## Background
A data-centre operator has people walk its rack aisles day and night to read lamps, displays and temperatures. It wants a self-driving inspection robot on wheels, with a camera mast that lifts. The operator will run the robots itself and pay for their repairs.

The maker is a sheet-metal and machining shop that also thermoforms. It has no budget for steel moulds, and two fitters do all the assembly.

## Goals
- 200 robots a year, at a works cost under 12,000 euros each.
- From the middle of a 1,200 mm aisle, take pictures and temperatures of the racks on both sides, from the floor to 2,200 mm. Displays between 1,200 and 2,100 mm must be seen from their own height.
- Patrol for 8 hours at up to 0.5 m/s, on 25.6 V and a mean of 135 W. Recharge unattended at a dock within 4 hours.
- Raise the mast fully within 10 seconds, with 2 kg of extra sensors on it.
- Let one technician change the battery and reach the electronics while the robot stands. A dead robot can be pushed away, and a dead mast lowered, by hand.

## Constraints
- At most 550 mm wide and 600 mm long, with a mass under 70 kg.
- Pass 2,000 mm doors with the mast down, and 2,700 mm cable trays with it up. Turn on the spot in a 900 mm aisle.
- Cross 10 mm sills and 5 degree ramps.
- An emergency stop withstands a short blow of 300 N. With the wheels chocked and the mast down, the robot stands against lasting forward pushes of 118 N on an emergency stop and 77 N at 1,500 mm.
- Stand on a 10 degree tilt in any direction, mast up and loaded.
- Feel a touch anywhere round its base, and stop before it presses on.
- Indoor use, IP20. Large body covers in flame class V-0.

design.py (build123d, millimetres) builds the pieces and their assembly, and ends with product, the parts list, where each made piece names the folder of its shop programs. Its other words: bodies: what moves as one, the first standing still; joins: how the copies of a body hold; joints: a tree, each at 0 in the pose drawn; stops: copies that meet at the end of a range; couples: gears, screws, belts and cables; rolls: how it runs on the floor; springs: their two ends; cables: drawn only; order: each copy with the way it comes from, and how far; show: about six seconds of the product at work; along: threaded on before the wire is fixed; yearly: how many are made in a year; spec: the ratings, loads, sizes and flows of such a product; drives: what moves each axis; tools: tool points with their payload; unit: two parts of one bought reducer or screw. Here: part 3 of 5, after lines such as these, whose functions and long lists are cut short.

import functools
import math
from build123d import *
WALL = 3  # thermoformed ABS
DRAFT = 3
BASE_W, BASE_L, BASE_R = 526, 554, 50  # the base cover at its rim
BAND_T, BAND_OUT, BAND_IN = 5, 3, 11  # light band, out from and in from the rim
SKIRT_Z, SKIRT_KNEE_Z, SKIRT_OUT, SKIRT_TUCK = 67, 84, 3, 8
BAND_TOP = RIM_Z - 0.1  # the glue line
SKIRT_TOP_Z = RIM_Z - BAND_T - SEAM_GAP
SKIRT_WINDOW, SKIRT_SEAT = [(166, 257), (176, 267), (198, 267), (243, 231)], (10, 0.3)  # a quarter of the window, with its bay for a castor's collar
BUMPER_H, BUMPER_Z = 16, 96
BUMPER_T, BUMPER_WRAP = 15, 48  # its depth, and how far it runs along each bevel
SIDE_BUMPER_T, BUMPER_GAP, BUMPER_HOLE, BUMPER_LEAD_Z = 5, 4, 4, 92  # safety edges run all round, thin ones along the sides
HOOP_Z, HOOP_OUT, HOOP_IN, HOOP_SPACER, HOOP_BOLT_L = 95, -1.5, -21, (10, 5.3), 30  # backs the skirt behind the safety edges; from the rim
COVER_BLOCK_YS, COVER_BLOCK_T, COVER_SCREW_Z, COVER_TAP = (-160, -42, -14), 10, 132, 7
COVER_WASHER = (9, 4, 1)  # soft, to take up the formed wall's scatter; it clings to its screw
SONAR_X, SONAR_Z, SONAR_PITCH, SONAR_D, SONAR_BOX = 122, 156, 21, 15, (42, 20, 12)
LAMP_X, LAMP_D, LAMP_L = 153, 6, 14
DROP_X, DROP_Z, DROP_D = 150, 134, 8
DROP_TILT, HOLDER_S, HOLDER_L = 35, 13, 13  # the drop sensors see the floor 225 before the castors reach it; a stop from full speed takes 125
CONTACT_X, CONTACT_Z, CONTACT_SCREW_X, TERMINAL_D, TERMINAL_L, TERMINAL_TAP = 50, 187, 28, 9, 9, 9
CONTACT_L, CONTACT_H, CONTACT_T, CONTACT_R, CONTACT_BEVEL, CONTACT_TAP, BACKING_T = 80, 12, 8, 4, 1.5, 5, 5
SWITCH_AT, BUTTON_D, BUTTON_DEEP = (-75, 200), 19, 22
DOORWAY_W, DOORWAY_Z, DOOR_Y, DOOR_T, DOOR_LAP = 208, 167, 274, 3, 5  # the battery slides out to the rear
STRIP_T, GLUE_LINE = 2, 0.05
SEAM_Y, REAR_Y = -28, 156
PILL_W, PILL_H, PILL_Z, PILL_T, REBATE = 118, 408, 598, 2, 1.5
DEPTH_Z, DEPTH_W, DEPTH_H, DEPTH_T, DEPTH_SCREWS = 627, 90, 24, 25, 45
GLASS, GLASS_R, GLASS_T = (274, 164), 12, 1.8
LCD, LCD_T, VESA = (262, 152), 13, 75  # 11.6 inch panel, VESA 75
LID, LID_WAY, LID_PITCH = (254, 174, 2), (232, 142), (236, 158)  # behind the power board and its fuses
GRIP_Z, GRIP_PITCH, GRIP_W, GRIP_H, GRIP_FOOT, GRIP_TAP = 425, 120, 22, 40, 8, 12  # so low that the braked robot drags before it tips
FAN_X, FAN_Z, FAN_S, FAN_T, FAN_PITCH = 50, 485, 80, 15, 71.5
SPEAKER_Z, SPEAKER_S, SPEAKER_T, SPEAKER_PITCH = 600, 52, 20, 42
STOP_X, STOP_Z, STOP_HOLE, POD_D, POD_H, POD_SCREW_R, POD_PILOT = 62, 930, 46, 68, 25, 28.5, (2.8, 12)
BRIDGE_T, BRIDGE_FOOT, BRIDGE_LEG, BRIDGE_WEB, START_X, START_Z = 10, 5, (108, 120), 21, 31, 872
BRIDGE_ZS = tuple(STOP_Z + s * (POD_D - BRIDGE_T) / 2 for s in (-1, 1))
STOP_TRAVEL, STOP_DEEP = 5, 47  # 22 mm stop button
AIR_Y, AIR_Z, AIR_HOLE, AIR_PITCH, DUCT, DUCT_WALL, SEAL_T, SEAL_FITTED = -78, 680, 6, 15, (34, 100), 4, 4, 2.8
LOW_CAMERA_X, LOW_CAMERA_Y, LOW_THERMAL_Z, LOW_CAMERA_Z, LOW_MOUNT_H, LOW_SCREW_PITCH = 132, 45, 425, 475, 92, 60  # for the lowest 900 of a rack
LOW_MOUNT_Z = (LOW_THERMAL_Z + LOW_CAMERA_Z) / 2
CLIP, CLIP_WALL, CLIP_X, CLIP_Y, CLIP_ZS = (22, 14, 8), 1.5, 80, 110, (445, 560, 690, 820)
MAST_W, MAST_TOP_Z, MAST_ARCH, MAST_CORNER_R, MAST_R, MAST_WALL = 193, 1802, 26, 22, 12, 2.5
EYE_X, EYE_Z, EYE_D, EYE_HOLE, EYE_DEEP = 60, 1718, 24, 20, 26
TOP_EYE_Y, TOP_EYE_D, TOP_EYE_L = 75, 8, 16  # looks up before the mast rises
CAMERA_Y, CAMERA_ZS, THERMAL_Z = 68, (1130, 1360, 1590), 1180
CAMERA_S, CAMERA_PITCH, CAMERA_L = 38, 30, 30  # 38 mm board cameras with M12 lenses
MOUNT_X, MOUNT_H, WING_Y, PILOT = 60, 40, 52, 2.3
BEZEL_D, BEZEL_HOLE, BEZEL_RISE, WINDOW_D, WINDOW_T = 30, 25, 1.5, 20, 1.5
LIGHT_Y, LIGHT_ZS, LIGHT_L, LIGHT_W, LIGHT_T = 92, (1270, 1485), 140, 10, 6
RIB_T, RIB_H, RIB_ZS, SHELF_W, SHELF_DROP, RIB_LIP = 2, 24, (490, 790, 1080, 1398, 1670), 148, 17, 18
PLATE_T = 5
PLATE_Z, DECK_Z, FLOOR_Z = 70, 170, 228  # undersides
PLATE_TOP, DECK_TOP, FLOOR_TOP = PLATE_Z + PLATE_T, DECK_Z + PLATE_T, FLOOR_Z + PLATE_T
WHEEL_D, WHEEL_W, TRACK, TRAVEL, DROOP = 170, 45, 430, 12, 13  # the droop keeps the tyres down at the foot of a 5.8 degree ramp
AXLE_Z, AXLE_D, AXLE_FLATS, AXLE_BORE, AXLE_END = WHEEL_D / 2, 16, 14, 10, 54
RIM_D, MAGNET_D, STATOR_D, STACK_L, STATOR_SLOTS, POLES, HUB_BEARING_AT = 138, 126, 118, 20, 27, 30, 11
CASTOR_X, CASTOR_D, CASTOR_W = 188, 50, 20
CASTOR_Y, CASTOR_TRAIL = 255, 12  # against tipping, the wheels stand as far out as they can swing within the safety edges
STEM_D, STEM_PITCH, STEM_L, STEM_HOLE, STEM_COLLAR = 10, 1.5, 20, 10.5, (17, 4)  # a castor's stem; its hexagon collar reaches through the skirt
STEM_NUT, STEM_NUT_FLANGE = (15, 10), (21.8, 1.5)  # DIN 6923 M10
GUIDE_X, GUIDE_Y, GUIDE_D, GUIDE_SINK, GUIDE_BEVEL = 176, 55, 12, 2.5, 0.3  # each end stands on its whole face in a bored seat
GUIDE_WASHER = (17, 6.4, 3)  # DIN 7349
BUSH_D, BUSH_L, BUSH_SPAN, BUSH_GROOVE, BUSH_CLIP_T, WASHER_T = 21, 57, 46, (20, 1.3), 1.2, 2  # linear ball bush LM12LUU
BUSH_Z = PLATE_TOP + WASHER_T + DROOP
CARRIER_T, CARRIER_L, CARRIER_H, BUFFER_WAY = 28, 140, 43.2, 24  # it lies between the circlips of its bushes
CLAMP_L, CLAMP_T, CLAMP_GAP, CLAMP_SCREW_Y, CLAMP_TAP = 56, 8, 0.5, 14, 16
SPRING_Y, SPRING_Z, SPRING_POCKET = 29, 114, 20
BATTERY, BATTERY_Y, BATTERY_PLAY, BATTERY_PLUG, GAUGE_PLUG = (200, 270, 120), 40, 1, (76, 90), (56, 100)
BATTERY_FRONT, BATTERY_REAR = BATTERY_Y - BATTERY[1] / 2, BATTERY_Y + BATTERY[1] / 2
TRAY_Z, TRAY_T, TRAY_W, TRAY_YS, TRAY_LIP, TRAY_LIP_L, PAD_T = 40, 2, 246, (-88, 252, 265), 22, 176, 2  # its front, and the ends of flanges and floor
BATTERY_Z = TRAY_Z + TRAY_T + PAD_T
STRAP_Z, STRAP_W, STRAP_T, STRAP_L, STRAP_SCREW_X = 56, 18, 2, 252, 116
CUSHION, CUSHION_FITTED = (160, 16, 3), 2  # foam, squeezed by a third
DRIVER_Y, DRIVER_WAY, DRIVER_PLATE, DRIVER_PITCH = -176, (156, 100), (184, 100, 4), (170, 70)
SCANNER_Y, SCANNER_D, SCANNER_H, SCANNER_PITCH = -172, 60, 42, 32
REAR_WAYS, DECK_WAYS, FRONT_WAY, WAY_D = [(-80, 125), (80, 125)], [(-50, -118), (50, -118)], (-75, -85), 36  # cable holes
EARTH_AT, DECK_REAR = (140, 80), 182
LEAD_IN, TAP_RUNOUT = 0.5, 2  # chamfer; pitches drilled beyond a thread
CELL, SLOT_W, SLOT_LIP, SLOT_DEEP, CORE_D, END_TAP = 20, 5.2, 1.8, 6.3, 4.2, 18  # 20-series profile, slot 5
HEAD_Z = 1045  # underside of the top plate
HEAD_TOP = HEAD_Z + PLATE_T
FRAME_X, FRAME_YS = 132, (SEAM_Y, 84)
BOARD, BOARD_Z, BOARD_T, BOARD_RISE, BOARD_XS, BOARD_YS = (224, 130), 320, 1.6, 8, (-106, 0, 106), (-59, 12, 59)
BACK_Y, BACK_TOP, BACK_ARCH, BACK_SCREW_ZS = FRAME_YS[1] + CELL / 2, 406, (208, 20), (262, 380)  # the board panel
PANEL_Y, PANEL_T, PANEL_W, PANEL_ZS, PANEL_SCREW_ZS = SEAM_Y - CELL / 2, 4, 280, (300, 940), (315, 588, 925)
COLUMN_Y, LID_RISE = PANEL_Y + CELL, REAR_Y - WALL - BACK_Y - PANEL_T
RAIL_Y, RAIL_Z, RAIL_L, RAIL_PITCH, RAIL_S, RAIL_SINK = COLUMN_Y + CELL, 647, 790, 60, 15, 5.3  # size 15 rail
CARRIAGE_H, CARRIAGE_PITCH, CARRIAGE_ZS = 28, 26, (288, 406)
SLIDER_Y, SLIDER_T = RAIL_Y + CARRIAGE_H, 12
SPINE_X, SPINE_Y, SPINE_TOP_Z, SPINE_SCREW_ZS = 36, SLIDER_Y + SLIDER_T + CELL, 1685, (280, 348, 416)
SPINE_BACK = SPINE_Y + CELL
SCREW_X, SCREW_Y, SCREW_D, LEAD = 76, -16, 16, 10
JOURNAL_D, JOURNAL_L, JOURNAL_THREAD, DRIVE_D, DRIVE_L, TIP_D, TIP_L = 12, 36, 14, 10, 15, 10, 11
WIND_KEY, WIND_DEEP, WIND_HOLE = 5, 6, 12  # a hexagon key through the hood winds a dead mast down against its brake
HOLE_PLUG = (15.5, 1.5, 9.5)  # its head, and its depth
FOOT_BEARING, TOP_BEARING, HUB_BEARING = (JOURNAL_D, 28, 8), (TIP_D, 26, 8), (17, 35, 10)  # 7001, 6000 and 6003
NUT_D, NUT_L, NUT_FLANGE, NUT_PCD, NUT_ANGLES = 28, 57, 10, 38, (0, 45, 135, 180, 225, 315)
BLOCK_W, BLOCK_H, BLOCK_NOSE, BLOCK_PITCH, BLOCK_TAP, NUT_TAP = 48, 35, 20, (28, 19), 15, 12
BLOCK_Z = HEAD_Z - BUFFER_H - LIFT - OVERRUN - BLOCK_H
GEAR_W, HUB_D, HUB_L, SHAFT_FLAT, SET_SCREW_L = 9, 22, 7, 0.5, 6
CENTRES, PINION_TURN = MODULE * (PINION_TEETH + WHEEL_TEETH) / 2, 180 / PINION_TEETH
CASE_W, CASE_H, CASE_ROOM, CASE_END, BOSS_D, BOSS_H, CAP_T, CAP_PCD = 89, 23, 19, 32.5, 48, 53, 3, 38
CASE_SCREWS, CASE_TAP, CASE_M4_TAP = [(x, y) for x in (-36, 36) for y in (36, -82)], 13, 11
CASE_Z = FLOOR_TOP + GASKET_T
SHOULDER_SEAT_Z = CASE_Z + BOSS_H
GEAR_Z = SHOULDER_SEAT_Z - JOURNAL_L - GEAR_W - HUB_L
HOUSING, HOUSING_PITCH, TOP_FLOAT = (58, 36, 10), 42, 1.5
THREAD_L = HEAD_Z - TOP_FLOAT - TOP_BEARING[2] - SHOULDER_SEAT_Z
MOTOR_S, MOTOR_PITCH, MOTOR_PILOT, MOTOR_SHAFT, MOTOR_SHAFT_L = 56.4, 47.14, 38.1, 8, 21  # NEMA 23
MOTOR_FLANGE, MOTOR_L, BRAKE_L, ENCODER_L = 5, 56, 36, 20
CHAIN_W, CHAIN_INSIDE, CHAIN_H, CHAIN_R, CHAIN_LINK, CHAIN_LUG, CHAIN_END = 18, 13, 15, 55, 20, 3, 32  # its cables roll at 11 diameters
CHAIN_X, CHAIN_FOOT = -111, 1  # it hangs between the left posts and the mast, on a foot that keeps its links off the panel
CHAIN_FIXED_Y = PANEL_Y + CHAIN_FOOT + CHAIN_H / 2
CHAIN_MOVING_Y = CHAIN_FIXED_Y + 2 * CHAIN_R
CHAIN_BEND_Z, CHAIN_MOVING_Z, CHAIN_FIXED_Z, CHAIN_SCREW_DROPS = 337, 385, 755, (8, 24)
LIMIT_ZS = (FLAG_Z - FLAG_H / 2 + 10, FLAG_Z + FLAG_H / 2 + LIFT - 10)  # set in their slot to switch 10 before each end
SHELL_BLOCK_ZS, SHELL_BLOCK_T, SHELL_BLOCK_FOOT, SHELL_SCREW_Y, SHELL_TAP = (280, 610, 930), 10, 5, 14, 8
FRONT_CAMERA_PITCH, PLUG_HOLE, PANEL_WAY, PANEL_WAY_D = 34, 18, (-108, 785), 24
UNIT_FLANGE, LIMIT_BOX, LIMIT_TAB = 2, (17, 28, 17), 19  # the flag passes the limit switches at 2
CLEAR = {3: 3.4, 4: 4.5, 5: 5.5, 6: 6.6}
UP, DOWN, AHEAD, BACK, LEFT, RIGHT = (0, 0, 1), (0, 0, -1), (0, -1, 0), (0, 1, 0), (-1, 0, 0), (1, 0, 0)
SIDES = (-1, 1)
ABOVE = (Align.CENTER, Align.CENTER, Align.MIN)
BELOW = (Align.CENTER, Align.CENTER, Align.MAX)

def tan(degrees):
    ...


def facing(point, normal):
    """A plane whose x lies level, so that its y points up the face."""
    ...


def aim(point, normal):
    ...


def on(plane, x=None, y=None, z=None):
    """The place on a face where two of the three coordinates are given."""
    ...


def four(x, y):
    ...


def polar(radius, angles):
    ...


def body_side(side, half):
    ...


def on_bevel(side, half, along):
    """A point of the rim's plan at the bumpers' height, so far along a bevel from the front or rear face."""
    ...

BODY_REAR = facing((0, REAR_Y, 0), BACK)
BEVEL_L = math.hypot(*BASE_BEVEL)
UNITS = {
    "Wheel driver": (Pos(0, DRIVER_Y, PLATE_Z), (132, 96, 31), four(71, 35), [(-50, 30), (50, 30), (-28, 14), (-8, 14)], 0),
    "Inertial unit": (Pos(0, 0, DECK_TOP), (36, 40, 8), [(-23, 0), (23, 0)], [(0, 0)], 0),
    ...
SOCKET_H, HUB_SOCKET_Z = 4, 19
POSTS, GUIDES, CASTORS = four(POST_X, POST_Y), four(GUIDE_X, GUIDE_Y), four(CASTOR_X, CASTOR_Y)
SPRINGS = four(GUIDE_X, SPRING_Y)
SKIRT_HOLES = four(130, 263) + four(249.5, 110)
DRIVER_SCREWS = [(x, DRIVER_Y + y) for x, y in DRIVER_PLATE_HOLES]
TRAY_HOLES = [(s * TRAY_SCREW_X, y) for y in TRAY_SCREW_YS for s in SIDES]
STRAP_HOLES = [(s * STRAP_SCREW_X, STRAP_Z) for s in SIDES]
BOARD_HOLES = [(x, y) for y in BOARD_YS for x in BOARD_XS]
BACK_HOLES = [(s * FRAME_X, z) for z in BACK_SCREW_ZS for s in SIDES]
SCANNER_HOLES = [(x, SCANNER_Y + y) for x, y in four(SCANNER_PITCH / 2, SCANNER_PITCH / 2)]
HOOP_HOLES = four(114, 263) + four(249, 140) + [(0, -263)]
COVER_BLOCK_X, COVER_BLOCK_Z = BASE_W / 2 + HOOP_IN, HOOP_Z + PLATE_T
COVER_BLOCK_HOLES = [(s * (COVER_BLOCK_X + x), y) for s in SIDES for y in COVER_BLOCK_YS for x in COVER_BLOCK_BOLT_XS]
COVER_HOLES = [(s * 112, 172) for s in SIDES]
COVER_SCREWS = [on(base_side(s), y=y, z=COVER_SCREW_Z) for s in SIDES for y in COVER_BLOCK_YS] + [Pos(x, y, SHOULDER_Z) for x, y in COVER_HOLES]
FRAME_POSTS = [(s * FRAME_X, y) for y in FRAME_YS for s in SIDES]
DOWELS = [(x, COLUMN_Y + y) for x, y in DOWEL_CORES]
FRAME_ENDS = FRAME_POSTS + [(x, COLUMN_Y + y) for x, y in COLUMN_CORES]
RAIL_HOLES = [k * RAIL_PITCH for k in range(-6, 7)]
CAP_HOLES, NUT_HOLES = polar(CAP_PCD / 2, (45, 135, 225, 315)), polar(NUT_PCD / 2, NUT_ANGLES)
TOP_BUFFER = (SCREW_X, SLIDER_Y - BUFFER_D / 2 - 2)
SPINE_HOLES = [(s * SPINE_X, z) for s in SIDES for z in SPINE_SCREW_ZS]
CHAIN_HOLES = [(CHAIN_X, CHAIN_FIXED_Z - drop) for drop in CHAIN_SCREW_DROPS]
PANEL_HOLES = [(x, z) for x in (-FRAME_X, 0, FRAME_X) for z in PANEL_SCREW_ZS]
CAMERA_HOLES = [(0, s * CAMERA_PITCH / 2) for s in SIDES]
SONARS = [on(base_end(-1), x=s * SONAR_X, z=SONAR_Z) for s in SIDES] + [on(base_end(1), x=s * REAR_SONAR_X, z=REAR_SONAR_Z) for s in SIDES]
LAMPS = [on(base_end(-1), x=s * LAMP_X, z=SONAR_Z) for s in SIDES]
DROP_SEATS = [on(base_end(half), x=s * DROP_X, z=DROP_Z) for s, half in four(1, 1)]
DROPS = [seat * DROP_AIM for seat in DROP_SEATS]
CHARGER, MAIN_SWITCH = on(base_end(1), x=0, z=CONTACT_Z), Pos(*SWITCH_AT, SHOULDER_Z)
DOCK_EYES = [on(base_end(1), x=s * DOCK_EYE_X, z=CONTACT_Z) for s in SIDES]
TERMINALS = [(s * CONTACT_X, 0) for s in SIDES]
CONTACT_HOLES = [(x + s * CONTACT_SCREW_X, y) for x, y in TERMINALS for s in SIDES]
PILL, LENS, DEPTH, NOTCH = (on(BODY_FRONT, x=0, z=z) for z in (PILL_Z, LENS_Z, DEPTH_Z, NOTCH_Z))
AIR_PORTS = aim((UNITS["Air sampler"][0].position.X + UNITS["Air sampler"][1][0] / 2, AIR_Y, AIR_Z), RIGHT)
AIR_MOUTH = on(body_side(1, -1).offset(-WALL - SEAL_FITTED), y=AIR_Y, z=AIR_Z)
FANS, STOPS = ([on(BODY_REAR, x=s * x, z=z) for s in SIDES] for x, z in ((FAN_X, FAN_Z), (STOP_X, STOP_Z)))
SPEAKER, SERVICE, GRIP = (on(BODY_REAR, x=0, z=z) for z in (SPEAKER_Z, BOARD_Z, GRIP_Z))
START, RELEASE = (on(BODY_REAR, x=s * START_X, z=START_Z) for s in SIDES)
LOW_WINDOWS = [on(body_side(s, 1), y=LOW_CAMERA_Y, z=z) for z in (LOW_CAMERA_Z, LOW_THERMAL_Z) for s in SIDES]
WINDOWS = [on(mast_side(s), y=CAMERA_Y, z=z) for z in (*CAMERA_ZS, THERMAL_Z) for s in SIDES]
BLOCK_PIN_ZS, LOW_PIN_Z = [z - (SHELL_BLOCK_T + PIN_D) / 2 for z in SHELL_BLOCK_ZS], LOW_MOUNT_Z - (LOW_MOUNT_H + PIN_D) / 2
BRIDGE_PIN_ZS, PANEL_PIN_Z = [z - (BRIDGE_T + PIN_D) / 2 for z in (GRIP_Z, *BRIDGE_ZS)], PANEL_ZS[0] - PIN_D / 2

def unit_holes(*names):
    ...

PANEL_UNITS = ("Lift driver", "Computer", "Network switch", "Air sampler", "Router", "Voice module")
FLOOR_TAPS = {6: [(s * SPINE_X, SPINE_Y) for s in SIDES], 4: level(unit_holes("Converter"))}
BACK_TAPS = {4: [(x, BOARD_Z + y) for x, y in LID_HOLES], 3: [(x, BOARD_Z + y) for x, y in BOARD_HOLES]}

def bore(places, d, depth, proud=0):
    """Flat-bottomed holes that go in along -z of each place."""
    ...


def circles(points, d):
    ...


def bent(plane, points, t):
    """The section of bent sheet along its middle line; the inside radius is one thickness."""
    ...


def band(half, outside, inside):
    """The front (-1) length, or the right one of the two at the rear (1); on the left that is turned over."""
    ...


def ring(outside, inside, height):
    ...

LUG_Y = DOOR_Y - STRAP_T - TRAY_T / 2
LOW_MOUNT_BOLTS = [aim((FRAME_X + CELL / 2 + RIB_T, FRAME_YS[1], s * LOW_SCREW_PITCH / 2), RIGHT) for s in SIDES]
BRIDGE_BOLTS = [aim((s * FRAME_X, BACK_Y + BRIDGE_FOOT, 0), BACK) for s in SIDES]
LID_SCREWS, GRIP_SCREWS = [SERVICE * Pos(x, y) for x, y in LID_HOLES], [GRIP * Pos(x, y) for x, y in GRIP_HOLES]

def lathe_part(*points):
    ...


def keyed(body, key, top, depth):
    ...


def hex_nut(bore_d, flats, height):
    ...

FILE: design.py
def make_hole_plug():
    """Four barbed fingers snap in behind the wall."""
    (head, tall, deep), r = HOLE_PLUG, WIND_HOLE / 2 - 0.05
    with BuildPart() as plug:
        add(lathe_part((0, 0), (r - 1.1, 0), (r - 1.1, -deep), (r - 0.5, -deep), (r + 0.35, -WALL - 0.6), (r, -WALL), (r, 0), (head / 2, 0), (head / 2, tall - 0.3), (head / 4, tall), (0, tall)))
        with Locations((0, 0, -0.8)):
            with PolarLocations(r, 4):
                Box(r, 1.5, deep, align=BELOW, mode=Mode.SUBTRACT)
    return plug.part


def bearing_ring(sizes, outer):
    """The outer ring is drawn with the balls and seals."""
    d, outside, width = sizes
    land = d + 0.32 * (outside - d)
    with BuildPart() as piece:
        add(ring(outside, land + 0.2, width) if outer else ring(land, d, width))
        if outer:
            for z, way in ((0, DOWN), (width, UP)):
                bore([aim((0, 0, z), way)], outside - 0.25 * (outside - d), 0.4)
    return piece.part


def make_circlip():
    """DIN 471, 10 x 1"""
    with BuildPart() as clip:
        with BuildSketch():
            with Locations((0, 0.35)):
                Circle(6.25)
            with Locations((0, -2.9)):
                Rectangle(8.4, 8, align=(Align.CENTER, Align.MAX))
            Circle(8.1, mode=Mode.INTERSECT)
            Circle(4.8, mode=Mode.SUBTRACT)
            Rectangle(2.4, 12, align=(Align.CENTER, Align.MAX), mode=Mode.SUBTRACT)
            circles([(s * 2.7, -6) for s in SIDES], 1.5)
        extrude(amount=1)
    return clip.part


# ---------------------------------------------------------------- hub motor; z points out along the axle
def make_hub_axle():
    r, shoulder = HUB_BEARING[0] / 2, GUIDE_X + CARRIER_T / 2 - TRACK / 2
    end = HUB_BEARING_AT + HUB_BEARING[2] - 2
    with BuildPart() as axle:
        add(lathe_part((AXLE_BORE / 2, -AXLE_END), (AXLE_D / 2 - LEAD_IN, -AXLE_END), (AXLE_D / 2, LEAD_IN - AXLE_END), (AXLE_D / 2, shoulder), (r, shoulder), (r, end), (0, end), (0, 0), (AXLE_BORE / 2, 0)))
        with Locations(*[(0, s * (AXLE_FLATS / 2 + 2), shoulder) for s in SIDES]):
            Box(AXLE_D, 4, AXLE_END, align=BELOW, mode=Mode.SUBTRACT)
    return axle.part


def make_hub_stator():
    yoke, shoe = STATOR_D / 2 - 19, STATOR_D / 2 - 2.5
    with BuildPart() as stator:
        with BuildSketch():
            Circle(yoke)
            with PolarLocations(shoe, STATOR_SLOTS):
                Rectangle(shoe - yoke + 1, 4.5, align=(Align.MAX, Align.CENTER))
                Rectangle(2.2, 11, align=(Align.MIN, Align.CENTER))
            Circle(yoke - 7, mode=Mode.SUBTRACT)
        extrude(amount=STACK_L / 2, both=True)
        land = HUB_BEARING[0] / 2
        add(lathe_part((land, -HUB_BEARING_AT), (land + 2.5, -HUB_BEARING_AT), (land + 4, -2), (yoke - 7, -2), (yoke - 7, 2), (land + 4, 2), (land + 2.5, HUB_BEARING_AT - 2), (land, HUB_BEARING_AT - 2)))
    return stator.part


def make_hub_winding():
    """The coils, tied into one ring at each end of the stack."""
    yoke, shoe = STATOR_D / 2 - 19, STATOR_D / 2 - 2.5
    with BuildPart() as coils:
        with Locations((0, 0, -STACK_L / 2 - 5)):
            add(ring(2 * shoe - 2, 2 * yoke + 2, STACK_L + 10))
        fillet(coils.edges().filter_by(GeomType.CIRCLE), 3)
        with PolarLocations(shoe, STATOR_SLOTS):
            Box(shoe - yoke + 1, 4.5, STACK_L, align=(Align.MAX, Align.CENTER, Align.CENTER), mode=Mode.SUBTRACT)
    return coils.part


def make_hub_encoder():
    """Ring board with the Hall sensors and the encoder's reader."""
    return lathe_part((23, 2), (32, 2), (32, 5), (23, 5))


def make_hub_brake():
    """Spring-applied; the power board or the release button opens it."""
    return lathe_part((24.5, -17.5), (32.5, -17.5), (32.5, -2), (24.5, -2))


def make_hub_magnets():
    with BuildPart() as magnets:
        with BuildSketch():
            Circle(MAGNET_D / 2)
            Circle(STATOR_D / 2 + 0.6, mode=Mode.SUBTRACT)
            with PolarLocations(STATOR_D / 2, POLES):
                Rectangle(6, 1.2, mode=Mode.SUBTRACT)
        extrude(amount=STACK_L / 2, both=True)
    return magnets.part


def make_hub_rotor():
    w, seat, rim, inside = WHEEL_W / 2, HUB_BEARING[1] / 2, RIM_D / 2, MAGNET_D / 2
    near = HUB_BEARING_AT - 2
    return lathe_part((0, w), (0, w - 2), (seat - 3, w - 2), (seat - 3, near + HUB_BEARING[2]), (seat, near + HUB_BEARING[2]), (seat, near), (seat + 4, near), (seat + 6, w - 5), (inside, w - 5),
                      (inside, 2 - w), (rim, 2 - w), (rim, w - 1), (inside - 4, w - 1), (inside - 6, w - 2), (seat + 8, w - 2), (seat + 5, w))


def make_hub_cover():
    w, seat, inside = WHEEL_W / 2, HUB_BEARING[1] / 2, MAGNET_D / 2
    far = -HUB_BEARING_AT - HUB_BEARING[2]
    return lathe_part((HUB_BEARING[0] / 2 + 0.5, -w), (RIM_D / 2, -w), (RIM_D / 2, 2 - w), (inside, 2 - w), (inside, 4 - w), (seat + 6, 4 - w), (seat + 4, -HUB_BEARING_AT), (seat, -HUB_BEARING_AT),
                      (seat, far), (seat - 3, far), (seat - 3, far - 0.3), (HUB_BEARING[0] / 2 + 0.5, far - 0.3))


def make_tyre():
    with BuildPart() as tyre:
        with BuildSketch(Plane.XZ) as section:
            with Locations((RIM_D / 2, 0)):
                Rectangle((WHEEL_D - RIM_D) / 2, WHEEL_W, align=(Align.MIN, Align.CENTER))
            fillet(section.vertices().group_by(Axis.X)[-1], 9)
            with Locations(*[(WHEEL_D / 2, s * 7) for s in SIDES]):
                Circle(1.5, mode=Mode.SUBTRACT)
        revolve(axis=Axis.Z)
    return tyre.part


# ---------------------------------------------------------------- castor; the wheel trails at -x
CASTOR_AXLE = aim((-CASTOR_TRAIL, 0, CASTOR_D / 2 - PLATE_Z), BACK)


def make_castor_plate():
    """The upper plate of the swivel, with its collar and threaded stem."""
    flats, height = STEM_COLLAR
    with BuildPart() as plate:
        Cylinder(STEM_D / 2, STEM_L, align=ABOVE)
        chamfer(plate.edges().sort_by(Axis.Z)[-1], 1)
        with BuildSketch():
            RegularPolygon(flats / 2, 6, major_radius=False)
        extrude(amount=-height)
        with Locations((0, 0, -height)):
            add(lathe_part((0, -12), (3.6, -12), (5.8, -10.2), (4, -10.2), (4, -3.6), (18.4, -3.6), (14.4, 0), (0, 0)))  # ball race and king pin
    return plate.part


def make_castor_nut():
    across, edge = STEM_NUT_FLANGE
    with BuildPart() as nut:
        add(hex_nut(STEM_D, *STEM_NUT))
        add(ring(across, STEM_D, edge))
    return nut.part


def make_castor_fork():
    crown, hub = -STEM_COLLAR[1] - 8, CASTOR_W + 5
    with BuildPart() as fork:
        with BuildSketch(Plane.YZ):
            with Locations((0, crown - PLATE_Z)):
                RectangleRounded(hub + 4, 2 * PLATE_Z, 5)
                RectangleRounded(hub, 2 * PLATE_Z - 4, 3, mode=Mode.SUBTRACT)
        extrude(amount=CASTOR_D, both=True)
        with BuildSketch(Plane.XZ):
            with Locations((-CASTOR_TRAIL, CASTOR_AXLE.position.Z)):
                Circle(7.8)
            with Locations((0, crown - 4)):
                Rectangle(40, 8)
            make_hull()
        extrude(amount=CASTOR_D, both=True, mode=Mode.INTERSECT)
        add(lathe_part((0, crown), (20, crown), (18.4, crown + 4), (0, crown + 4)))
        bore([Pos(0, 0, 0)], 8.2, 20)
        with Locations(CASTOR_AXLE):
            Cylinder(3, hub + 12)
            with Locations((0, 0, hub / 2 + 2), (0, 0, -hub / 2 - 6)):
                add(hex_nut(5, 9.6, 4))
    return fork.part


def make_castor_wheel():
    with BuildPart() as wheel:
        with Locations(CASTOR_AXLE):
            Cylinder(CASTOR_D / 2, CASTOR_W)
        fillet(wheel.edges().filter_by(GeomType.CIRCLE), 3.2)
        with Locations(CASTOR_AXLE):
            with Locations(*[(0, 0, s * CASTOR_W / 2) for s in SIDES]):
                Cylinder(16.5, 12, mode=Mode.SUBTRACT)
            Cylinder(7.4, CASTOR_W + 4.6)
            Cylinder(3.1, CASTOR_W + 5, mode=Mode.SUBTRACT)
    return wheel.part


# ---------------------------------------------------------------- lift: rail, screw, motor and chain
def rail_bar(length, play):
    w, waist = RAIL_S / 2 + play, 5.5 + play
    right = [(w, -play), (w, 6.8), (waist, 8.7), (waist, 10.2), (w, 12), (w, RAIL_S - 0.8 + play), (w - 0.8, RAIL_S + play)]
    with BuildPart() as bar:
        with BuildSketch(Plane.YZ):
            Polygon(*right, *[(-y, z) for y, z in reversed(right)], align=None)
        extrude(amount=length / 2, both=True)
    return bar.part


def make_rail():
    with BuildPart() as rail:
        add(rail_bar(RAIL_L, 0))
        with Locations(*[(x, 0, RAIL_S) for x in RAIL_HOLES]):
            CounterBoreHole(CLEAR[4] / 2, 3.75, RAIL_SINK)
    return rail.part


def make_carriage():
    with BuildPart() as carriage:
        with Locations((0, 0, CARRIAGE_H)):
            Box(39.4, 34, CARRIAGE_H - 4.3, align=BELOW)
        chamfer(carriage.edges().filter_by(Axis.X).group_by(Axis.Z)[-1], 0.5)
        with Locations((0, 0, 4.3)):
            Box(61.4, 33, 22.5, align=ABOVE)  # end caps
        add(rail_bar(62, 0.05), mode=Mode.SUBTRACT)
        bore([Pos(x, y, CARRIAGE_H) for x, y in four(CARRIAGE_PITCH / 2, CARRIAGE_PITCH / 2)], 4, 5)
    return carriage.part


def make_ball_screw():
    """Its shoulder lies on z = 0."""
    # The ball track is drawn plain
    r, j, d, tip = SCREW_D / 2, JOURNAL_D / 2, DRIVE_D / 2, TIP_D / 2
    foot, relief, groove = -JOURNAL_L - DRIVE_L, JOURNAL_THREAD - JOURNAL_L, THREAD_L + TOP_BEARING[2]
    with BuildPart() as screw:
        add(lathe_part((0, foot), (d - LEAD_IN, foot), (d, foot + LEAD_IN), (d, -JOURNAL_L), (j, -JOURNAL_L), (j, relief), (j - 0.7, relief), (j - 0.7, relief + 1.5), (j, relief + 1.5), (j, 0),
                       (r - 0.8, 0), (r, 0.8), (r, THREAD_L - 0.8), (r - 0.8, THREAD_L), (tip, THREAD_L), (tip, groove), (4.8, groove), (4.8, groove + 1.1), (tip, groove + 1.1),
                       (tip, THREAD_L + TIP_L - LEAD_IN), (tip - LEAD_IN, THREAD_L + TIP_L), (0, THREAD_L + TIP_L)))
        with Locations((d - SHAFT_FLAT, 0, foot)):
            Box(2, DRIVE_D, DRIVE_L - 3, align=(Align.MIN, Align.CENTER, Align.MIN), mode=Mode.SUBTRACT)
    return keyed(screw.part, WIND_KEY, THREAD_L + TIP_L, WIND_DEEP)


def make_ball_nut():
    """The flange's seat lies on z = 0."""
    with BuildPart() as nut:
        Cylinder(BLOCK_W / 2, NUT_FLANGE, align=BELOW)
        Box(BLOCK_W, 2 * BLOCK_NOSE, NUT_FLANGE, align=BELOW, mode=Mode.INTERSECT)
        Cylinder(NUT_D / 2, NUT_L - NUT_FLANGE, align=ABOVE)
        chamfer(nut.edges().group_by(Axis.Z)[-1], 0.8)
        bore([Pos(x, y) for x, y in NUT_HOLES], CLEAR[5], NUT_FLANGE)
        Cylinder(SCREW_D / 2, 2 * NUT_L, mode=Mode.SUBTRACT)
    return nut.part


def motor_section(notched):
    with BuildSketch(mode=Mode.PRIVATE) as section:
        RectangleRounded(MOTOR_S, MOTOR_S, 4)
        with Locations(*four(MOTOR_PITCH / 2 + 2 * notched, MOTOR_PITCH / 2 + 2 * notched)):
            RectangleRounded(13, 13, 4, mode=Mode.SUBTRACT) if notched else Circle(2.55, mode=Mode.SUBTRACT)
    return section.sketch


def make_lift_motor():
    """The flange lies on z = 0, the shaft points down."""
    with BuildPart() as motor:
        extrude(motor_section(False), MOTOR_FLANGE, dir=UP)
        extrude(motor_section(True), MOTOR_L, dir=UP)
        Cylinder(MOTOR_PILOT / 2, 1.6, align=BELOW)
        Cylinder(MOTOR_SHAFT / 2 + 0.05, 2 * MOTOR_L, mode=Mode.SUBTRACT)
        bore([Pos(0, 0, MOTOR_L - 10)], 35.4, MOTOR_L - 20)
    return motor.part


def make_lift_rotor():
    r = MOTOR_SHAFT / 2
    with BuildPart() as rotor:
        add(lathe_part((0, -MOTOR_SHAFT_L), (r - LEAD_IN, -MOTOR_SHAFT_L), (r, LEAD_IN - MOTOR_SHAFT_L), (r, 10.1), (17.5, 10.1), (17.5, MOTOR_L - 10.1), (r, MOTOR_L - 10.1), (r, MOTOR_L + BRAKE_L + 10), (0, MOTOR_L + BRAKE_L + 10)))
        with Locations((r - SHAFT_FLAT, 0, -MOTOR_SHAFT_L)):
            Box(2, MOTOR_SHAFT, 15, align=(Align.MIN, Align.CENTER, Align.MIN), mode=Mode.SUBTRACT)
    return rotor.part


def make_lift_brake():
    r, top = MOTOR_SHAFT / 2 + 0.3, MOTOR_L + BRAKE_L
    return lathe_part((r, MOTOR_L), (26, MOTOR_L), (26, MOTOR_L + 8), (24, MOTOR_L + 8), (24, MOTOR_L + 11), (26, MOTOR_L + 11), (26, top), (r, top))


def make_lift_encoder():
    r, foot = MOTOR_SHAFT / 2 + 0.3, MOTOR_L + BRAKE_L
    return lathe_part((r, foot), (24, foot), (24, foot + ENCODER_L - 3), (21, foot + ENCODER_L), (0, foot + ENCODER_L), (0, foot + 12), (r, foot + 12))


def make_drag_chain():
    """Hangs in a U about x = 0, from the lug of its fixed end."""
    with BuildPart() as chain:
        with BuildLine() as way:
            Line((0, CHAIN_FIXED_Y, CHAIN_FIXED_Z), (0, CHAIN_FIXED_Y, CHAIN_BEND_Z))
            ThreePointArc((0, CHAIN_FIXED_Y, CHAIN_BEND_Z), (0, CHAIN_FIXED_Y + CHAIN_R, CHAIN_BEND_Z - CHAIN_R), (0, CHAIN_MOVING_Y, CHAIN_BEND_Z))
            Line((0, CHAIN_MOVING_Y, CHAIN_BEND_Z), (0, CHAIN_MOVING_Y, CHAIN_MOVING_Z))
        with BuildSketch(Plane.XY.offset(CHAIN_FIXED_Z)):
            with Locations((0, CHAIN_FIXED_Y)):
                Rectangle(CHAIN_W, CHAIN_H)
                Rectangle(CHAIN_INSIDE, CHAIN_H - 2 * CHAIN_LUG, mode=Mode.SUBTRACT)
        track = way.wire()
        sweep(path=track)
        gaps = [d / track.length for d in range(CHAIN_END + CHAIN_LINK // 2, int(track.length) - CHAIN_END - 5, CHAIN_LINK)]
        with Locations(*[Plane(track @ u, RIGHT, track % u) for u in gaps]):  # between the links' cross bars
            Box(CHAIN_INSIDE, CHAIN_H + 2, CHAIN_LINK / 2, mode=Mode.SUBTRACT)
        with Locations((0, CHAIN_FIXED_Y + CHAIN_H / 2, CHAIN_FIXED_Z)):
            Box(CHAIN_INSIDE, CHAIN_H, CHAIN_END, align=BELOW, mode=Mode.SUBTRACT)
        with Locations((0, CHAIN_MOVING_Y, CHAIN_MOVING_Z)):
            Box(CHAIN_INSIDE, CHAIN_H, CHAIN_END + 3, align=BELOW, mode=Mode.SUBTRACT)
        with Locations((0, PANEL_Y, CHAIN_FIXED_Z)):
            Box(CHAIN_W, CHAIN_FOOT, CHAIN_END, align=(Align.CENTER, Align.MIN, Align.MAX))
        bore([aim((0, CHAIN_FIXED_Y, z), BACK) for _, z in CHAIN_HOLES], CLEAR[4], CHAIN_H)
    return chain.part


def make_drag_chain_end():
    """The lug of the moving end, with two threaded inserts."""
    with BuildPart() as lug:
        Box(CHAIN_INSIDE - 0.1, CHAIN_END, CHAIN_LUG, align=(Align.CENTER, Align.MAX, Align.MAX))
        bore([Pos(0, -drop) for drop in CHAIN_SCREW_DROPS], 4, CHAIN_LUG)
    return lug.part


def make_limit_switch():
    """Inductive; it looks along z, and has a tab for its screw."""
    with BuildPart() as switch:
        Box(*LIMIT_BOX, align=ABOVE)
        chamfer(switch.edges().group_by(Axis.Z)[-1], 1)
        Box(LIMIT_BOX[0], LIMIT_TAB + 6, 3.5, align=(Align.CENTER, Align.MIN, Align.MIN))
        bore([Pos(0, LIMIT_TAB, 3.5)], CLEAR[4], 3.5)
    return switch.part


# ---------------------------------------------------------------- electrical units
def make_battery():
    with BuildPart() as battery:
        with BuildSketch():
            RectangleRounded(*BATTERY[:2], 8)
        extrude(amount=BATTERY[2])
        fillet(battery.edges().filter_by(Axis.Z, reverse=True), 3)
        with Locations(aim((BATTERY_PLUG[0], BATTERY[1] / 2, BATTERY_PLUG[1]), BACK)):
            Box(18, 10, 4, align=BELOW, mode=Mode.SUBTRACT)  # XT60 socket
        bore([aim((GAUGE_PLUG[0], BATTERY[1] / 2, GAUGE_PLUG[1]), BACK)], 10, 4)  # M8 socket
        with BuildSketch(Plane.XY.offset(BATTERY[2] / 2)):  # handle
            with Locations((0, BATTERY[1] / 2)):
                RectangleRounded(116, 76, 14)
                RectangleRounded(96, 58, 6, mode=Mode.SUBTRACT)
        extrude(amount=8, both=True)
    return battery.part

def unit(name):
    _, (w, h, depth), holes, sockets, fins = UNITS[name]
    with BuildPart() as box:
        with BuildSketch():
            RectangleRounded(max(w, *[2 * abs(x) + 10 for x, _ in holes]), max(h, *[2 * abs(y) + 10 for _, y in holes]), 3)
            circles(holes, CLEAR[4])
        extrude(amount=UNIT_FLANGE)
        with BuildSketch():
            RectangleRounded(w, h, 3)
        extrude(amount=UNIT_FLANGE + depth)
        chamfer(box.edges().group_by(Axis.Z)[-1], 1)
        with Locations((0, 0, UNIT_FLANGE + depth)):
            if fins:
                with GridLocations(0, 7, 1, fins):
                    Box(w, 4.5, 12, align=BELOW, mode=Mode.SUBTRACT)
            if sockets:
                with Locations(*sockets):
                    Box(12, 9, SOCKET_H, align=ABOVE)
        if name == "Air sampler":  # inlet and outlet
            bore([UNITS[name][0].inverse() * AIR_PORTS * Pos(0, s * DUCT[1] / 4) for s in SIDES], 20, 10)
        if name == "Camera hub":
            bore([Pos(x, y, UNIT_FLANGE) for x, y in holes], CLEAR[5], UNIT_FLANGE)
            with Locations(*[aim((0, s * h / 2, HUB_SOCKET_Z), (0, s, 0)) for s in SIDES]):
                Box(w - 10, 16, 2, align=ABOVE)
    return box.part


def make_antenna():
    return lathe_part((0, 0), (4.5, 0), (4.5, 14), (3.5, 16), (2.5, 58), (0, 60))


def make_scanner():
    r = SCANNER_D / 2
    with BuildPart() as scanner:
        add(lathe_part((0, 0), (r, 0), (r, 17), (r - 2, 19), (r - 5, SCANNER_H - 5), (r - 3, SCANNER_H - 5), (r - 3, SCANNER_H - 2), (r - 5, SCANNER_H), (0, SCANNER_H)))
        bore([aim((x, y, 0), DOWN) for x, y in four(SCANNER_PITCH / 2, SCANNER_PITCH / 2)], 3, 6)
    return scanner.part


def make_drop_sensor():
    """It looks along z; its collar stops on the holder."""
    r = DROP_D / 2
    return lathe_part((0, -HOLDER_L - 3), (r + 1.5, -HOLDER_L - 3), (r + 1.5, -HOLDER_L), (r, -HOLDER_L), (r, 1.5), (r - 0.5, 2), (0, 2))


def small_eye():
    r = TOP_EYE_D / 2
    return lathe_part((0, -TOP_EYE_L), (r, -TOP_EYE_L), (r, 0), (r + 1.5, 0), (r + 1, 0.6), (0, 0.6))


def make_sonar():
    with BuildPart() as sonar:
        with Locations((0, 0, -WALL)):
            Box(*SONAR_BOX, align=BELOW)
            with Locations(*[(s * SONAR_PITCH / 2, 0) for s in SIDES]):
                add(lathe_part((0, 0), (SONAR_D / 2, 0), (SONAR_D / 2, WALL + 0.5), (SONAR_D / 2 - 1.5, WALL + 0.5), (SONAR_D / 2 - 1.5, WALL - 0.5), (0, WALL - 0.5)))
    return sonar.part


def make_lamp():
    r = LAMP_D / 2
    return lathe_part((0, -LAMP_L), (r, -LAMP_L), (r, 0), (r + 1, 0), (r + 1, 0.6), (r - 1, 1.6), (0, 1.8))


def bumper_section(depth, back=0, lean=0):
    with BuildSketch(mode=Mode.PRIVATE) as section:
        Polygon((back - lean, -BUMPER_H / 2), (back + depth, -BUMPER_H / 2), (back + depth, BUMPER_H / 2), (back + lean, BUMPER_H / 2), align=None)
        fillet(section.vertices().group_by(Axis.X)[-1], min(depth, BUMPER_H / 2) - 1)
    return section.sketch


def safety_edge(depth, *corners):
    """As it is stuck on the skirt, along these corners of the rim's plan, clockwise from above."""
    back, lean = SKIRT_OUT - (SKIRT_TOP_Z - BUMPER_Z) * tan(DRAFT) + GLUE_LINE, BUMPER_H / 2 * tan(DRAFT)
    with BuildPart() as edge:
        with BuildLine() as way:
            FilletPolyline(*corners, radius=BASE_R)
        sweep(facing(corners[0], corners[1] - corners[0]) * bumper_section(depth, back, lean), way.wire())
    return edge.part


def make_front_bumper():
    return safety_edge(BUMPER_T, on_bevel(1, -1, BUMPER_WRAP), on_bevel(1, -1, 0), on_bevel(-1, -1, 0), on_bevel(-1, -1, BUMPER_WRAP))


def make_side_bumper():
    """The right one; the left one is turned round."""
    start = BUMPER_WRAP + BUMPER_GAP
    return safety_edge(SIDE_BUMPER_T, on_bevel(1, 1, start), on_bevel(1, 1, BEVEL_L), on_bevel(1, -1, BEVEL_L), on_bevel(1, -1, start))


def rear_bumper(side):
    corners = [Vector(side * (DOORWAY_W / 2 + BUMPER_GAP), BASE_L / 2, BUMPER_Z), on_bevel(side, 1, 0), on_bevel(side, 1, BUMPER_WRAP)]
    return safety_edge(BUMPER_T, *corners[::side])


def make_door_bumper():
    with BuildPart() as edge:
        extrude(Plane.YZ * bumper_section(BUMPER_T), DOORWAY_W / 2 - BUMPER_GAP, both=True)
    return edge.part


def led_strip(half):
    """Stands on edge, its lit face bonded clear to the band's inner edge, so that it shines out through the band."""
    return band(half, -BAND_IN - GLUE_LINE, -BAND_IN - STRIP_T)


def make_static_strap():
    with BuildPart() as strap:
        extrude(bent(Plane.YZ, [(-10, -1), (14, -1), (22, 1 - PLATE_Z), (50, 1 - PLATE_Z)], 2), 10, both=True)
        bore([Pos(0, 0)], CLEAR[5], 2)
    return strap.part


def make_button():
    r = BUTTON_D / 2
    return lathe_part((0, -BUTTON_DEEP), (r - 1.5, -BUTTON_DEEP), (r - 1.5, -14), (r, -14), (r, 0), (r + 1.5, 0), (r + 1.5, 1), (r + 0.5, 2), (r - 1.5, 2), (r - 1.5, 1), (r - 2, 1), (r - 2, 2), (0, 2))


def make_stop_body():
    with BuildPart() as body:
        add(lathe_part((0, -13), (11, -13), (11, 0), (14.75, 0), (14.75, 11), (9.15, 11), (9.15, 5), (0, 5)))
        fillet(body.edges().group_by(Axis.Z)[-1].sort_by(SortBy.RADIUS)[-1], 1.2)
    return body.part


def make_stop_head():
    with BuildPart() as head:
        with Locations((0, 0, 20)):
            Cylinder(20, 19, align=ABOVE)
        fillet(head.edges().group_by(Axis.Z)[-1], 9.5)
        fillet(head.edges().group_by(Axis.Z)[0], 1.5)
        with Locations((0, 0, 5 + STOP_TRAVEL)):
            Cylinder(9, 15, align=ABOVE)
    return head.part


def make_stop_nut():
    with BuildPart() as nut:
        with BuildSketch(Plane.XY.offset(-2)):
            Circle(14.5)
            circles(polar(14.5, range(0, 360, 30)), 2.9)
            circles([(0, 0)], 22)
        extrude(amount=-6)
    return nut.part


def make_stop_contacts():
    with BuildPart() as contacts:
        with BuildSketch(Plane.XY.offset(-13)):
            RectangleRounded(29.5, 29.5, 2)
        extrude(amount=-6)
        with Locations(*[(s * 5, 0, -19) for s in SIDES]):
            Box(9.7, 38, STOP_DEEP - 19, align=BELOW)
        bore([aim((x, y, -STOP_DEEP), DOWN) for x, y in four(5, 14)], 6.5, 1)  # terminal screws
    return contacts.part


def make_fan():
    with BuildPart() as fan:
        with BuildSketch():
            RectangleRounded(FAN_S, FAN_S, 4)
            circles([(0, 0)], FAN_S - 3)
            circles(four(FAN_PITCH / 2, FAN_PITCH / 2), 4.3)
        extrude(amount=-FAN_T)
        Cylinder(16, FAN_T - 2, align=BELOW)
        with PolarLocations(0, 2):
            Box(FAN_S - 2, 4, 2.5, align=BELOW, rotation=(0, 0, 45))
        Box(FAN_S - 2, 4, 2.5, align=BELOW, rotation=(0, 0, -45))
        with Locations((0, 0, -FAN_T / 2 - 1)):
            with PolarLocations(25, 7):
                Box(23, 20, 1, rotation=(40, 0, 0))
    return fan.part


def make_speaker():
    with BuildPart() as speaker:
        with BuildSketch():
            RectangleRounded(SPEAKER_S, SPEAKER_S, 5)
        extrude(amount=-SPEAKER_T)
        Cone(8, SPEAKER_S / 2 - 4, 7, align=BELOW, mode=Mode.SUBTRACT)
        bore([Pos(x, y) for x, y in four(SPEAKER_PITCH / 2, SPEAKER_PITCH / 2)], 3, 6)
    return speaker.part


def make_screen_glass():
    with BuildPart() as glass:
        with BuildSketch():
            RectangleRounded(*GLASS, GLASS_R)
        extrude(amount=GLASS_T)
    return glass.part


def make_screen_panel():
    with BuildPart() as panel:
        with BuildSketch():
            RectangleRounded(*LCD, 7)
        extrude(amount=-LCD_T)
        bore([aim((x, y, -LCD_T), DOWN) for x, y in four(VESA / 2, VESA / 2)], 4, 5)
    return panel.part


def make_front_camera():
    with BuildPart() as camera:
        with BuildSketch():
            RectangleRounded(FRONT_CAMERA_PITCH + 8, FRONT_CAMERA_PITCH + 8, 4)
        extrude(amount=10)
        add(lathe_part((0, 10), (15, 10), (15, 20), (12, 20), (7, 17), (4, 18.5), (0, 19)))
        bore([aim((x, y, 0), DOWN) for x, y in four(FRONT_CAMERA_PITCH / 2, FRONT_CAMERA_PITCH / 2)], 3, 5)
    return camera.part


def make_lens_dome():
    with BuildPart() as dome:
        with BuildSketch(Plane.XZ):
            with BuildLine():
                Polyline((18.9, 2), (18.9, 0), (17, 0))
                RadiusArc((17, 0), (0, 5.5), -29)
                Line((0, 5.5), (0, 7.5))
                RadiusArc((0, 7.5), (18.9, 2), 35)
            make_face()
        revolve(axis=Axis.Z)
    return dome.part


def make_depth_camera():
    with BuildPart() as camera:
        with BuildSketch():
            SlotOverall(DEPTH_W, DEPTH_H)
        extrude(amount=DEPTH_T)
        bore([Pos(x, 0, DEPTH_T) for x in (-30, -10, 20, 33)], 9, 0.6)
        bore([aim((s * DEPTH_SCREWS / 2, 0, 0), DOWN) for s in SIDES], 3, 5)
    return camera.part


def mast_camera(lens_d):
    """Its back lies on z = 0, its socket points along +x."""
    with BuildPart() as camera:
        with BuildSketch():
            RectangleRounded(CAMERA_S, CAMERA_S, 3)
            circles(CAMERA_HOLES, 3.2)
        extrude(amount=3)
        Box(22, 20, 16, align=ABOVE)
        top, r = CAMERA_L, lens_d / 2
        add(lathe_part((0, 16), (r - 1, 16), (r - 1, top - 6), (r, top - 6), (r, top), (r - 1.5, top), (r - 2.5, top - 1.5), (0, top - 0.5)))
    return camera.part


def make_window():
    return lathe_part((0, 0), (WINDOW_D / 2, 0), (WINDOW_D / 2, WINDOW_T), (0, WINDOW_T))


def make_light_bar():
    with BuildPart() as bar:
        with BuildSketch():
            SlotOverall(LIGHT_L, LIGHT_W, rotation=90)
        extrude(amount=-MAST_WALL)
        with BuildSketch(Plane.XY.offset(-MAST_WALL)):
            RectangleRounded(LIGHT_W + 7, LIGHT_L + 8, 3)
        extrude(amount=-LIGHT_T)
    return bar.part


def make_mast_eye():
    r = EYE_D / 2
    return lathe_part((0, -EYE_DEEP), (EYE_HOLE / 2, -EYE_DEEP), (EYE_HOLE / 2, 0), (r, 0), (r, 1), (r - 1, 1.8), (r - 3, 1.8), (r - 3.5, 1), (0, 1))


# ---------------------------------------------------------------- where each copy sits
def flat(points, z, way=UP):
    return [aim((x, y, z), way) for x, y in points]


def upright(points, y, way):
    return [aim((x, y, z), way) for x, z in points]


def lifted(places, z, turn=0):
    return [p * Pos(0, 0, z) * Rot(0, 0, turn) for p in places]


def behind(places, z):
    """On the far side of a wall, facing the other way."""
    return [p * Pos(0, 0, -z) * Rot(180, 0, 0) for p in places]


def in_slot(screws, clamped):
    return lifted(screws, -clamped - SLOT_LIP, 90)


HUBS = [aim((s * TRACK / 2, 0, AXLE_Z), (s, 0, 0)) for s in SIDES]
HUB_BEARINGS = [p * Pos(0, 0, z) for p in HUBS for z in (-HUB_BEARING_AT - HUB_BEARING[2], HUB_BEARING_AT - 2)]
SWIVELS = lifted(flat(CASTORS, PLATE_Z), 0, -90)
CARRIERS = [(s * GUIDE_X, 0) for s in SIDES]
CLAMP_Z = AXLE_Z - AXLE_FLATS / 2 - CLAMP_T
BOARD_SEAT = aim((0, BACK_Y + PANEL_T + BOARD_RISE, BOARD_Z), BACK)
BOARD_POSTS = [BOARD_SEAT * Pos(x, y) for x, y in BOARD_HOLES]
BACK_SCREWS = upright(BACK_HOLES, BACK_Y + PANEL_T, BACK)
BUSH_CLIPS = [Pos(x, y, z) * Rot(0, 0, 180 * (y > 0)) for z in (BUSH_Z + (BUSH_L - BUSH_SPAN) / 2 + 0.1, BUSH_Z + (BUSH_L + BUSH_SPAN) / 2 - BUSH_GROOVE[1]) for x, y in GUIDES]
BUFFERS = flat(CARRIERS, DECK_Z, DOWN) + flat(FLOOR_TAPS[6], FLOOR_TOP) + flat([TOP_BUFFER], HEAD_Z, DOWN)
CASE = Pos(SCREW_X, SCREW_Y, CASE_Z)
MOTOR = CASE * Pos(0, -CENTRES, CASE_H)
SCREW_SEAT, NUT_SEAT = (Pos(SCREW_X, SCREW_Y, z) for z in (SHOULDER_SEAT_Z, BLOCK_Z))
GEAR_WHEEL, PINION = Pos(SCREW_X, SCREW_Y, GEAR_Z), Pos(SCREW_X, SCREW_Y - CENTRES, GEAR_Z)
FOOT_BEARINGS = [SCREW_SEAT * Pos(0, 0, -k * FOOT_BEARING[2]) for k in (1, 2)]
RAIL_SCREWS = upright([(0, RAIL_Z + z) for z in RAIL_HOLES], RAIL_Y + RAIL_S - RAIL_SINK, BACK)
LIMITS = [aim((-1.5 * CELL, COLUMN_Y + CELL / 2, z), LEFT) for z in LIMIT_ZS]
LIMIT_SCREWS = [p * Pos(0, LIMIT_TAB, 3.5) for p in LIMITS]
PANEL_SCREWS = upright(PANEL_HOLES, PANEL_Y - PANEL_T, AHEAD)
SHELL_BLOCKS = [[Pos(s * (FRAME_X + CELL / 2), SEAM_Y, z) * Rot(0, 0, 90 - 90 * s) for s in SIDES] for z in SHELL_BLOCK_ZS]
SHELL_BOLTS = [aim((s * (FRAME_X + CELL / 2 + SHELL_BLOCK_FOOT), SEAM_Y, z), (s, 0, 0)) for s in SIDES for z in SHELL_BLOCK_ZS]
BRIDGES = [Pos(0, 0, z) for z in BRIDGE_ZS]
BRIDGE_FEET = [Pos(0, 0, z) * bolt for z in (GRIP_Z, *BRIDGE_ZS) for bolt in BRIDGE_BOLTS]
LOW_MOUNTS = [Pos(0, 0, LOW_MOUNT_Z) * Rot(0, 90 - 90 * s, 0) for s in SIDES]
LOW_BOLTS = [aim((s * bolt.position.X, bolt.position.Y, LOW_MOUNT_Z + bolt.position.Z), (s, 0, 0)) for s in SIDES for bolt in LOW_MOUNT_BOLTS]
POST_PINS = [aim((s * (FRAME_X + CELL / 2), y, z), (s, 0, 0)) for y, zs in zip(FRAME_YS, (BLOCK_PIN_ZS, [LOW_PIN_Z])) for z in zs for s in SIDES]
POST_PINS += [aim((s * FRAME_X, y, z), way) for y, zs, way in ((PANEL_Y, [PANEL_PIN_Z], AHEAD), (BACK_Y, BRIDGE_PIN_ZS, BACK)) for z in zs for s in SIDES]
CASE_SEATS = flat([(SCREW_X + x, SCREW_Y + y) for x, y in CASE_SCREWS], FLOOR_Z, DOWN)
HOUSING_SEATS = flat([(SCREW_X + s * HOUSING_PITCH / 2, SCREW_Y) for s in SIDES], HEAD_TOP)
SPINE_SCREWS = upright(SPINE_HOLES, SLIDER_Y, AHEAD)
MOUNT_ZS = (*CAMERA_ZS, THERMAL_Z)
RIB_BOLTS = upright([(s * SPINE_X, z) for s in SIDES for z in (*RIB_ZS, *MOUNT_ZS)], SPINE_BACK + RIB_T, BACK)
HUB_SCREWS = lifted(unit_holes("Camera hub"), UNIT_FLANGE)
CAMERAS = [aim((s * MOUNT_X, CAMERA_Y, z), (s, 0, 0)) * Rot(0, 0, 90 - 90 * s) for z in MOUNT_ZS for s in SIDES]
LOW_CAMERAS = [aim((s * LOW_CAMERA_X, LOW_CAMERA_Y, z), (s, 0, 0)) * Rot(0, 0, 90 + 90 * s) for z in (LOW_CAMERA_Z, LOW_THERMAL_Z) for s in SIDES]
GLAZING, LOW_GLAZING = (lifted(places, BEZEL_RISE - WINDOW_T - 0.5) for places in (WINDOWS, LOW_WINDOWS))
STOP_FACES = lifted(STOPS, POD_H)
LENS_RING = LENS * Pos(0, 0, PILL_T - REBATE)
SIDE_CLIPS = behind([on(body_side(1, 1), y=CLIP_Y, z=z) for z in CLIP_ZS], WALL)
REAR_CLIPS = lifted(behind([on(BODY_REAR, x=CLIP_X, z=z) for z in (SPEAKER_Z, START_Z - BUTTON_D + 4)], WALL), 0, 90)
BAND_SEAT = Pos(0, 0, BAND_TOP - BAND_T)
REAR_BANDS = [Pos(0, 0, BAND_TOP) * Rot(0, 180, 0), BAND_SEAT]
HOME = [Location()]

PLACES = {
    "Bottom plate": [Pos(0, 0, PLATE_Z)], "Deck": [Pos(0, 0, DECK_Z)], "Skirt": HOME, "Base front cover": HOME, "Base rear cover": HOME,
    "Chassis post": flat(POSTS, PLATE_TOP), "Post screw": flat(POSTS, PLATE_Z, DOWN), "Deck post": flat(POSTS, DECK_TOP),
    "Floor washer": flat(POSTS, FLOOR_TOP), "Floor screw": flat(POSTS, FLOOR_TOP + GUIDE_WASHER[2]),
    "Guide": flat(GUIDES, PLATE_TOP - GUIDE_SINK), "Guide washer": flat(GUIDES, PLATE_Z, DOWN) + flat(GUIDES, DECK_TOP),
    "Guide screw": lifted(flat(GUIDES, PLATE_Z, DOWN) + flat(GUIDES, DECK_TOP), GUIDE_WASHER[2]),
    "Skirt screw": flat(SKIRT_HOLES, SKIRT_Z + SKIRT_SEAT[1], DOWN), "Front bumper": HOME, "Side bumper": [Rot(0, 0, 180), *HOME],
    "Left rear bumper": HOME, "Right rear bumper": HOME, "Door bumper": [Pos(0, DOOR_Y + DOOR_T + GLUE_LINE, BUMPER_Z)],
    "Bumper hoop": [Pos(0, 0, HOOP_Z)], "Hoop spacer": flat(HOOP_HOLES, PLATE_TOP), "Hoop screw": flat(HOOP_HOLES, HOOP_Z + PLATE_T),
    "Cover block": [aim((s * COVER_BLOCK_X, y, COVER_BLOCK_Z), (0, -s, 0)) for s in SIDES for y in COVER_BLOCK_YS], "Cover block screw": flat(COVER_BLOCK_HOLES, HOOP_Z, DOWN),
    "Castor plate": SWIVELS, "Castor fork": SWIVELS, "Castor wheel": SWIVELS, "Castor nut": flat(CASTORS, PLATE_TOP),
    "Static strap": flat([EARTH_AT], PLATE_Z), "Earth screw": flat([EARTH_AT], PLATE_Z - 2, DOWN),
    "Wheel carrier": flat(CARRIERS, AXLE_Z), "Axle clamp": flat(CARRIERS, CLAMP_Z), "Clamp screw": flat(four(GUIDE_X, CLAMP_SCREW_Y), CLAMP_Z, DOWN),
    "Bush": flat(GUIDES, BUSH_Z), "Bush circlip": BUSH_CLIPS, "Stop washer": flat(GUIDES, PLATE_TOP), "Spring": flat(SPRINGS, SPRING_Z), "Spring spigot": flat(SPRINGS, DECK_Z, DOWN),
    "Hub axle": HUBS, "Hub stator": HUBS, "Hub winding": HUBS, "Hub encoder": HUBS, "Hub brake": HUBS, "Hub magnets": HUBS, "Hub rotor": HUBS, "Hub cover": HUBS, "Tyre": HUBS,
    "Hub bearing inner ring": HUB_BEARINGS, "Hub bearing outer ring": HUB_BEARINGS, "Buffer": BUFFERS, "Buffer stud": BUFFERS,
    "Battery tray": [Pos(0, 0, TRAY_Z)], "Tray screw": flat(TRAY_HOLES, PLATE_Z - TRAY_T, DOWN), "Battery pad": [Pos(0, TRAY_YS[0], TRAY_Z + TRAY_T)],
    "Battery": [Pos(0, BATTERY_Y, BATTERY_Z)], "Battery strap": [Pos(0, 0, STRAP_Z)], "Battery door": upright([(0, 0)], DOOR_Y, BACK),
    "Strap screw": upright(STRAP_HOLES, DOOR_Y + DOOR_T, BACK), "Tray nut": upright(STRAP_HOLES, LUG_Y - TRAY_T / 2, AHEAD),
    "Battery cushion": upright([(0, STRAP_Z)], BATTERY_REAR + CUSHION_FITTED, AHEAD),
    "Driver plate": [Pos(0, DRIVER_Y, PLATE_Z)], "Driver plate screw": flat(DRIVER_SCREWS, PLATE_Z - DRIVER_PLATE[2], DOWN),
    "Board panel": upright([(0, 0)], BACK_Y, BACK), "Board panel screw": BACK_SCREWS, "Board panel nut": in_slot(BACK_SCREWS, PANEL_T),
    "Board standoff": lifted(BOARD_POSTS, -BOARD_RISE), "Power board": [BOARD_SEAT], "Board screw": lifted(BOARD_POSTS, BOARD_T),
    "Drop sensor": DROPS, "Drop sensor holder": DROP_SEATS,
    "Laser scanner": [Pos(0, SCANNER_Y, DECK_TOP)], "Scanner screw": flat(SCANNER_HOLES, DECK_Z, DOWN),
    "Grommet": flat(DECK_WAYS, DECK_TOP) + flat(REAR_WAYS + [FRONT_WAY], FLOOR_TOP), "Panel grommet": upright([PANEL_WAY], PANEL_Y - PANEL_T, AHEAD),
    "Cover standoff": flat(COVER_HOLES, DECK_TOP), "Cover washer": COVER_SCREWS, "Cover screw": lifted(COVER_SCREWS, COVER_WASHER[2]),
    "Service lid": lifted([SERVICE], -REBATE), "Lid screw": lifted(LID_SCREWS, LID[2] - REBATE), "Lid standoff": upright(BACK_TAPS[4], BACK_Y + PANEL_T, BACK),
    "Front light band": [BAND_SEAT], "Front LED strip": [BAND_SEAT], "Rear light band": REAR_BANDS, "Rear LED strip": REAR_BANDS, "Sonar": SONARS, "Lamp": LAMPS, "Dock eye": DOCK_EYES,

    "Contact": [CHARGER * Pos(x, y) for x, y in TERMINALS], "Contact backing": lifted([CHARGER], -WALL), "Terminal screw": behind([CHARGER * Pos(x, y) for x, y in TERMINALS], TERMINAL_L),
    "Contact screw": behind([CHARGER * Pos(x, y) for x, y in CONTACT_HOLES], WALL + BACKING_T),
    "Main switch": [MAIN_SWITCH], "Main switch nut": behind([MAIN_SWITCH], WALL), "Start button": [START], "Start button nut": behind([START], WALL),
    "Release button": [RELEASE], "Release button nut": behind([RELEASE], WALL), "Air duct": [AIR_PORTS], "Duct seal": [AIR_MOUTH],
    **{name: [sizes[0]] for name, sizes in UNITS.items()},
    "Unit screw": lifted(unit_holes("Wheel driver", "Inertial unit", "Converter", *PANEL_UNITS), UNIT_FLANGE),
    "Antenna": [UNITS["Router"][0] * aim((s * 35, UNITS["Router"][1][1] / 2, 17), BACK) for s in SIDES],
    "Floor plate": [Pos(0, 0, FLOOR_Z)], "Top plate": [Pos(0, 0, HEAD_Z)], "Frame post": flat(FRAME_POSTS, FLOOR_TOP), "Column": [Pos(0, COLUMN_Y, FLOOR_TOP)],
    "Frame screw": flat(FRAME_ENDS, FLOOR_Z, DOWN) + flat(FRAME_ENDS, HEAD_TOP), "Column dowel": flat(DOWELS, FLOOR_Z) + flat(DOWELS, HEAD_TOP, DOWN),
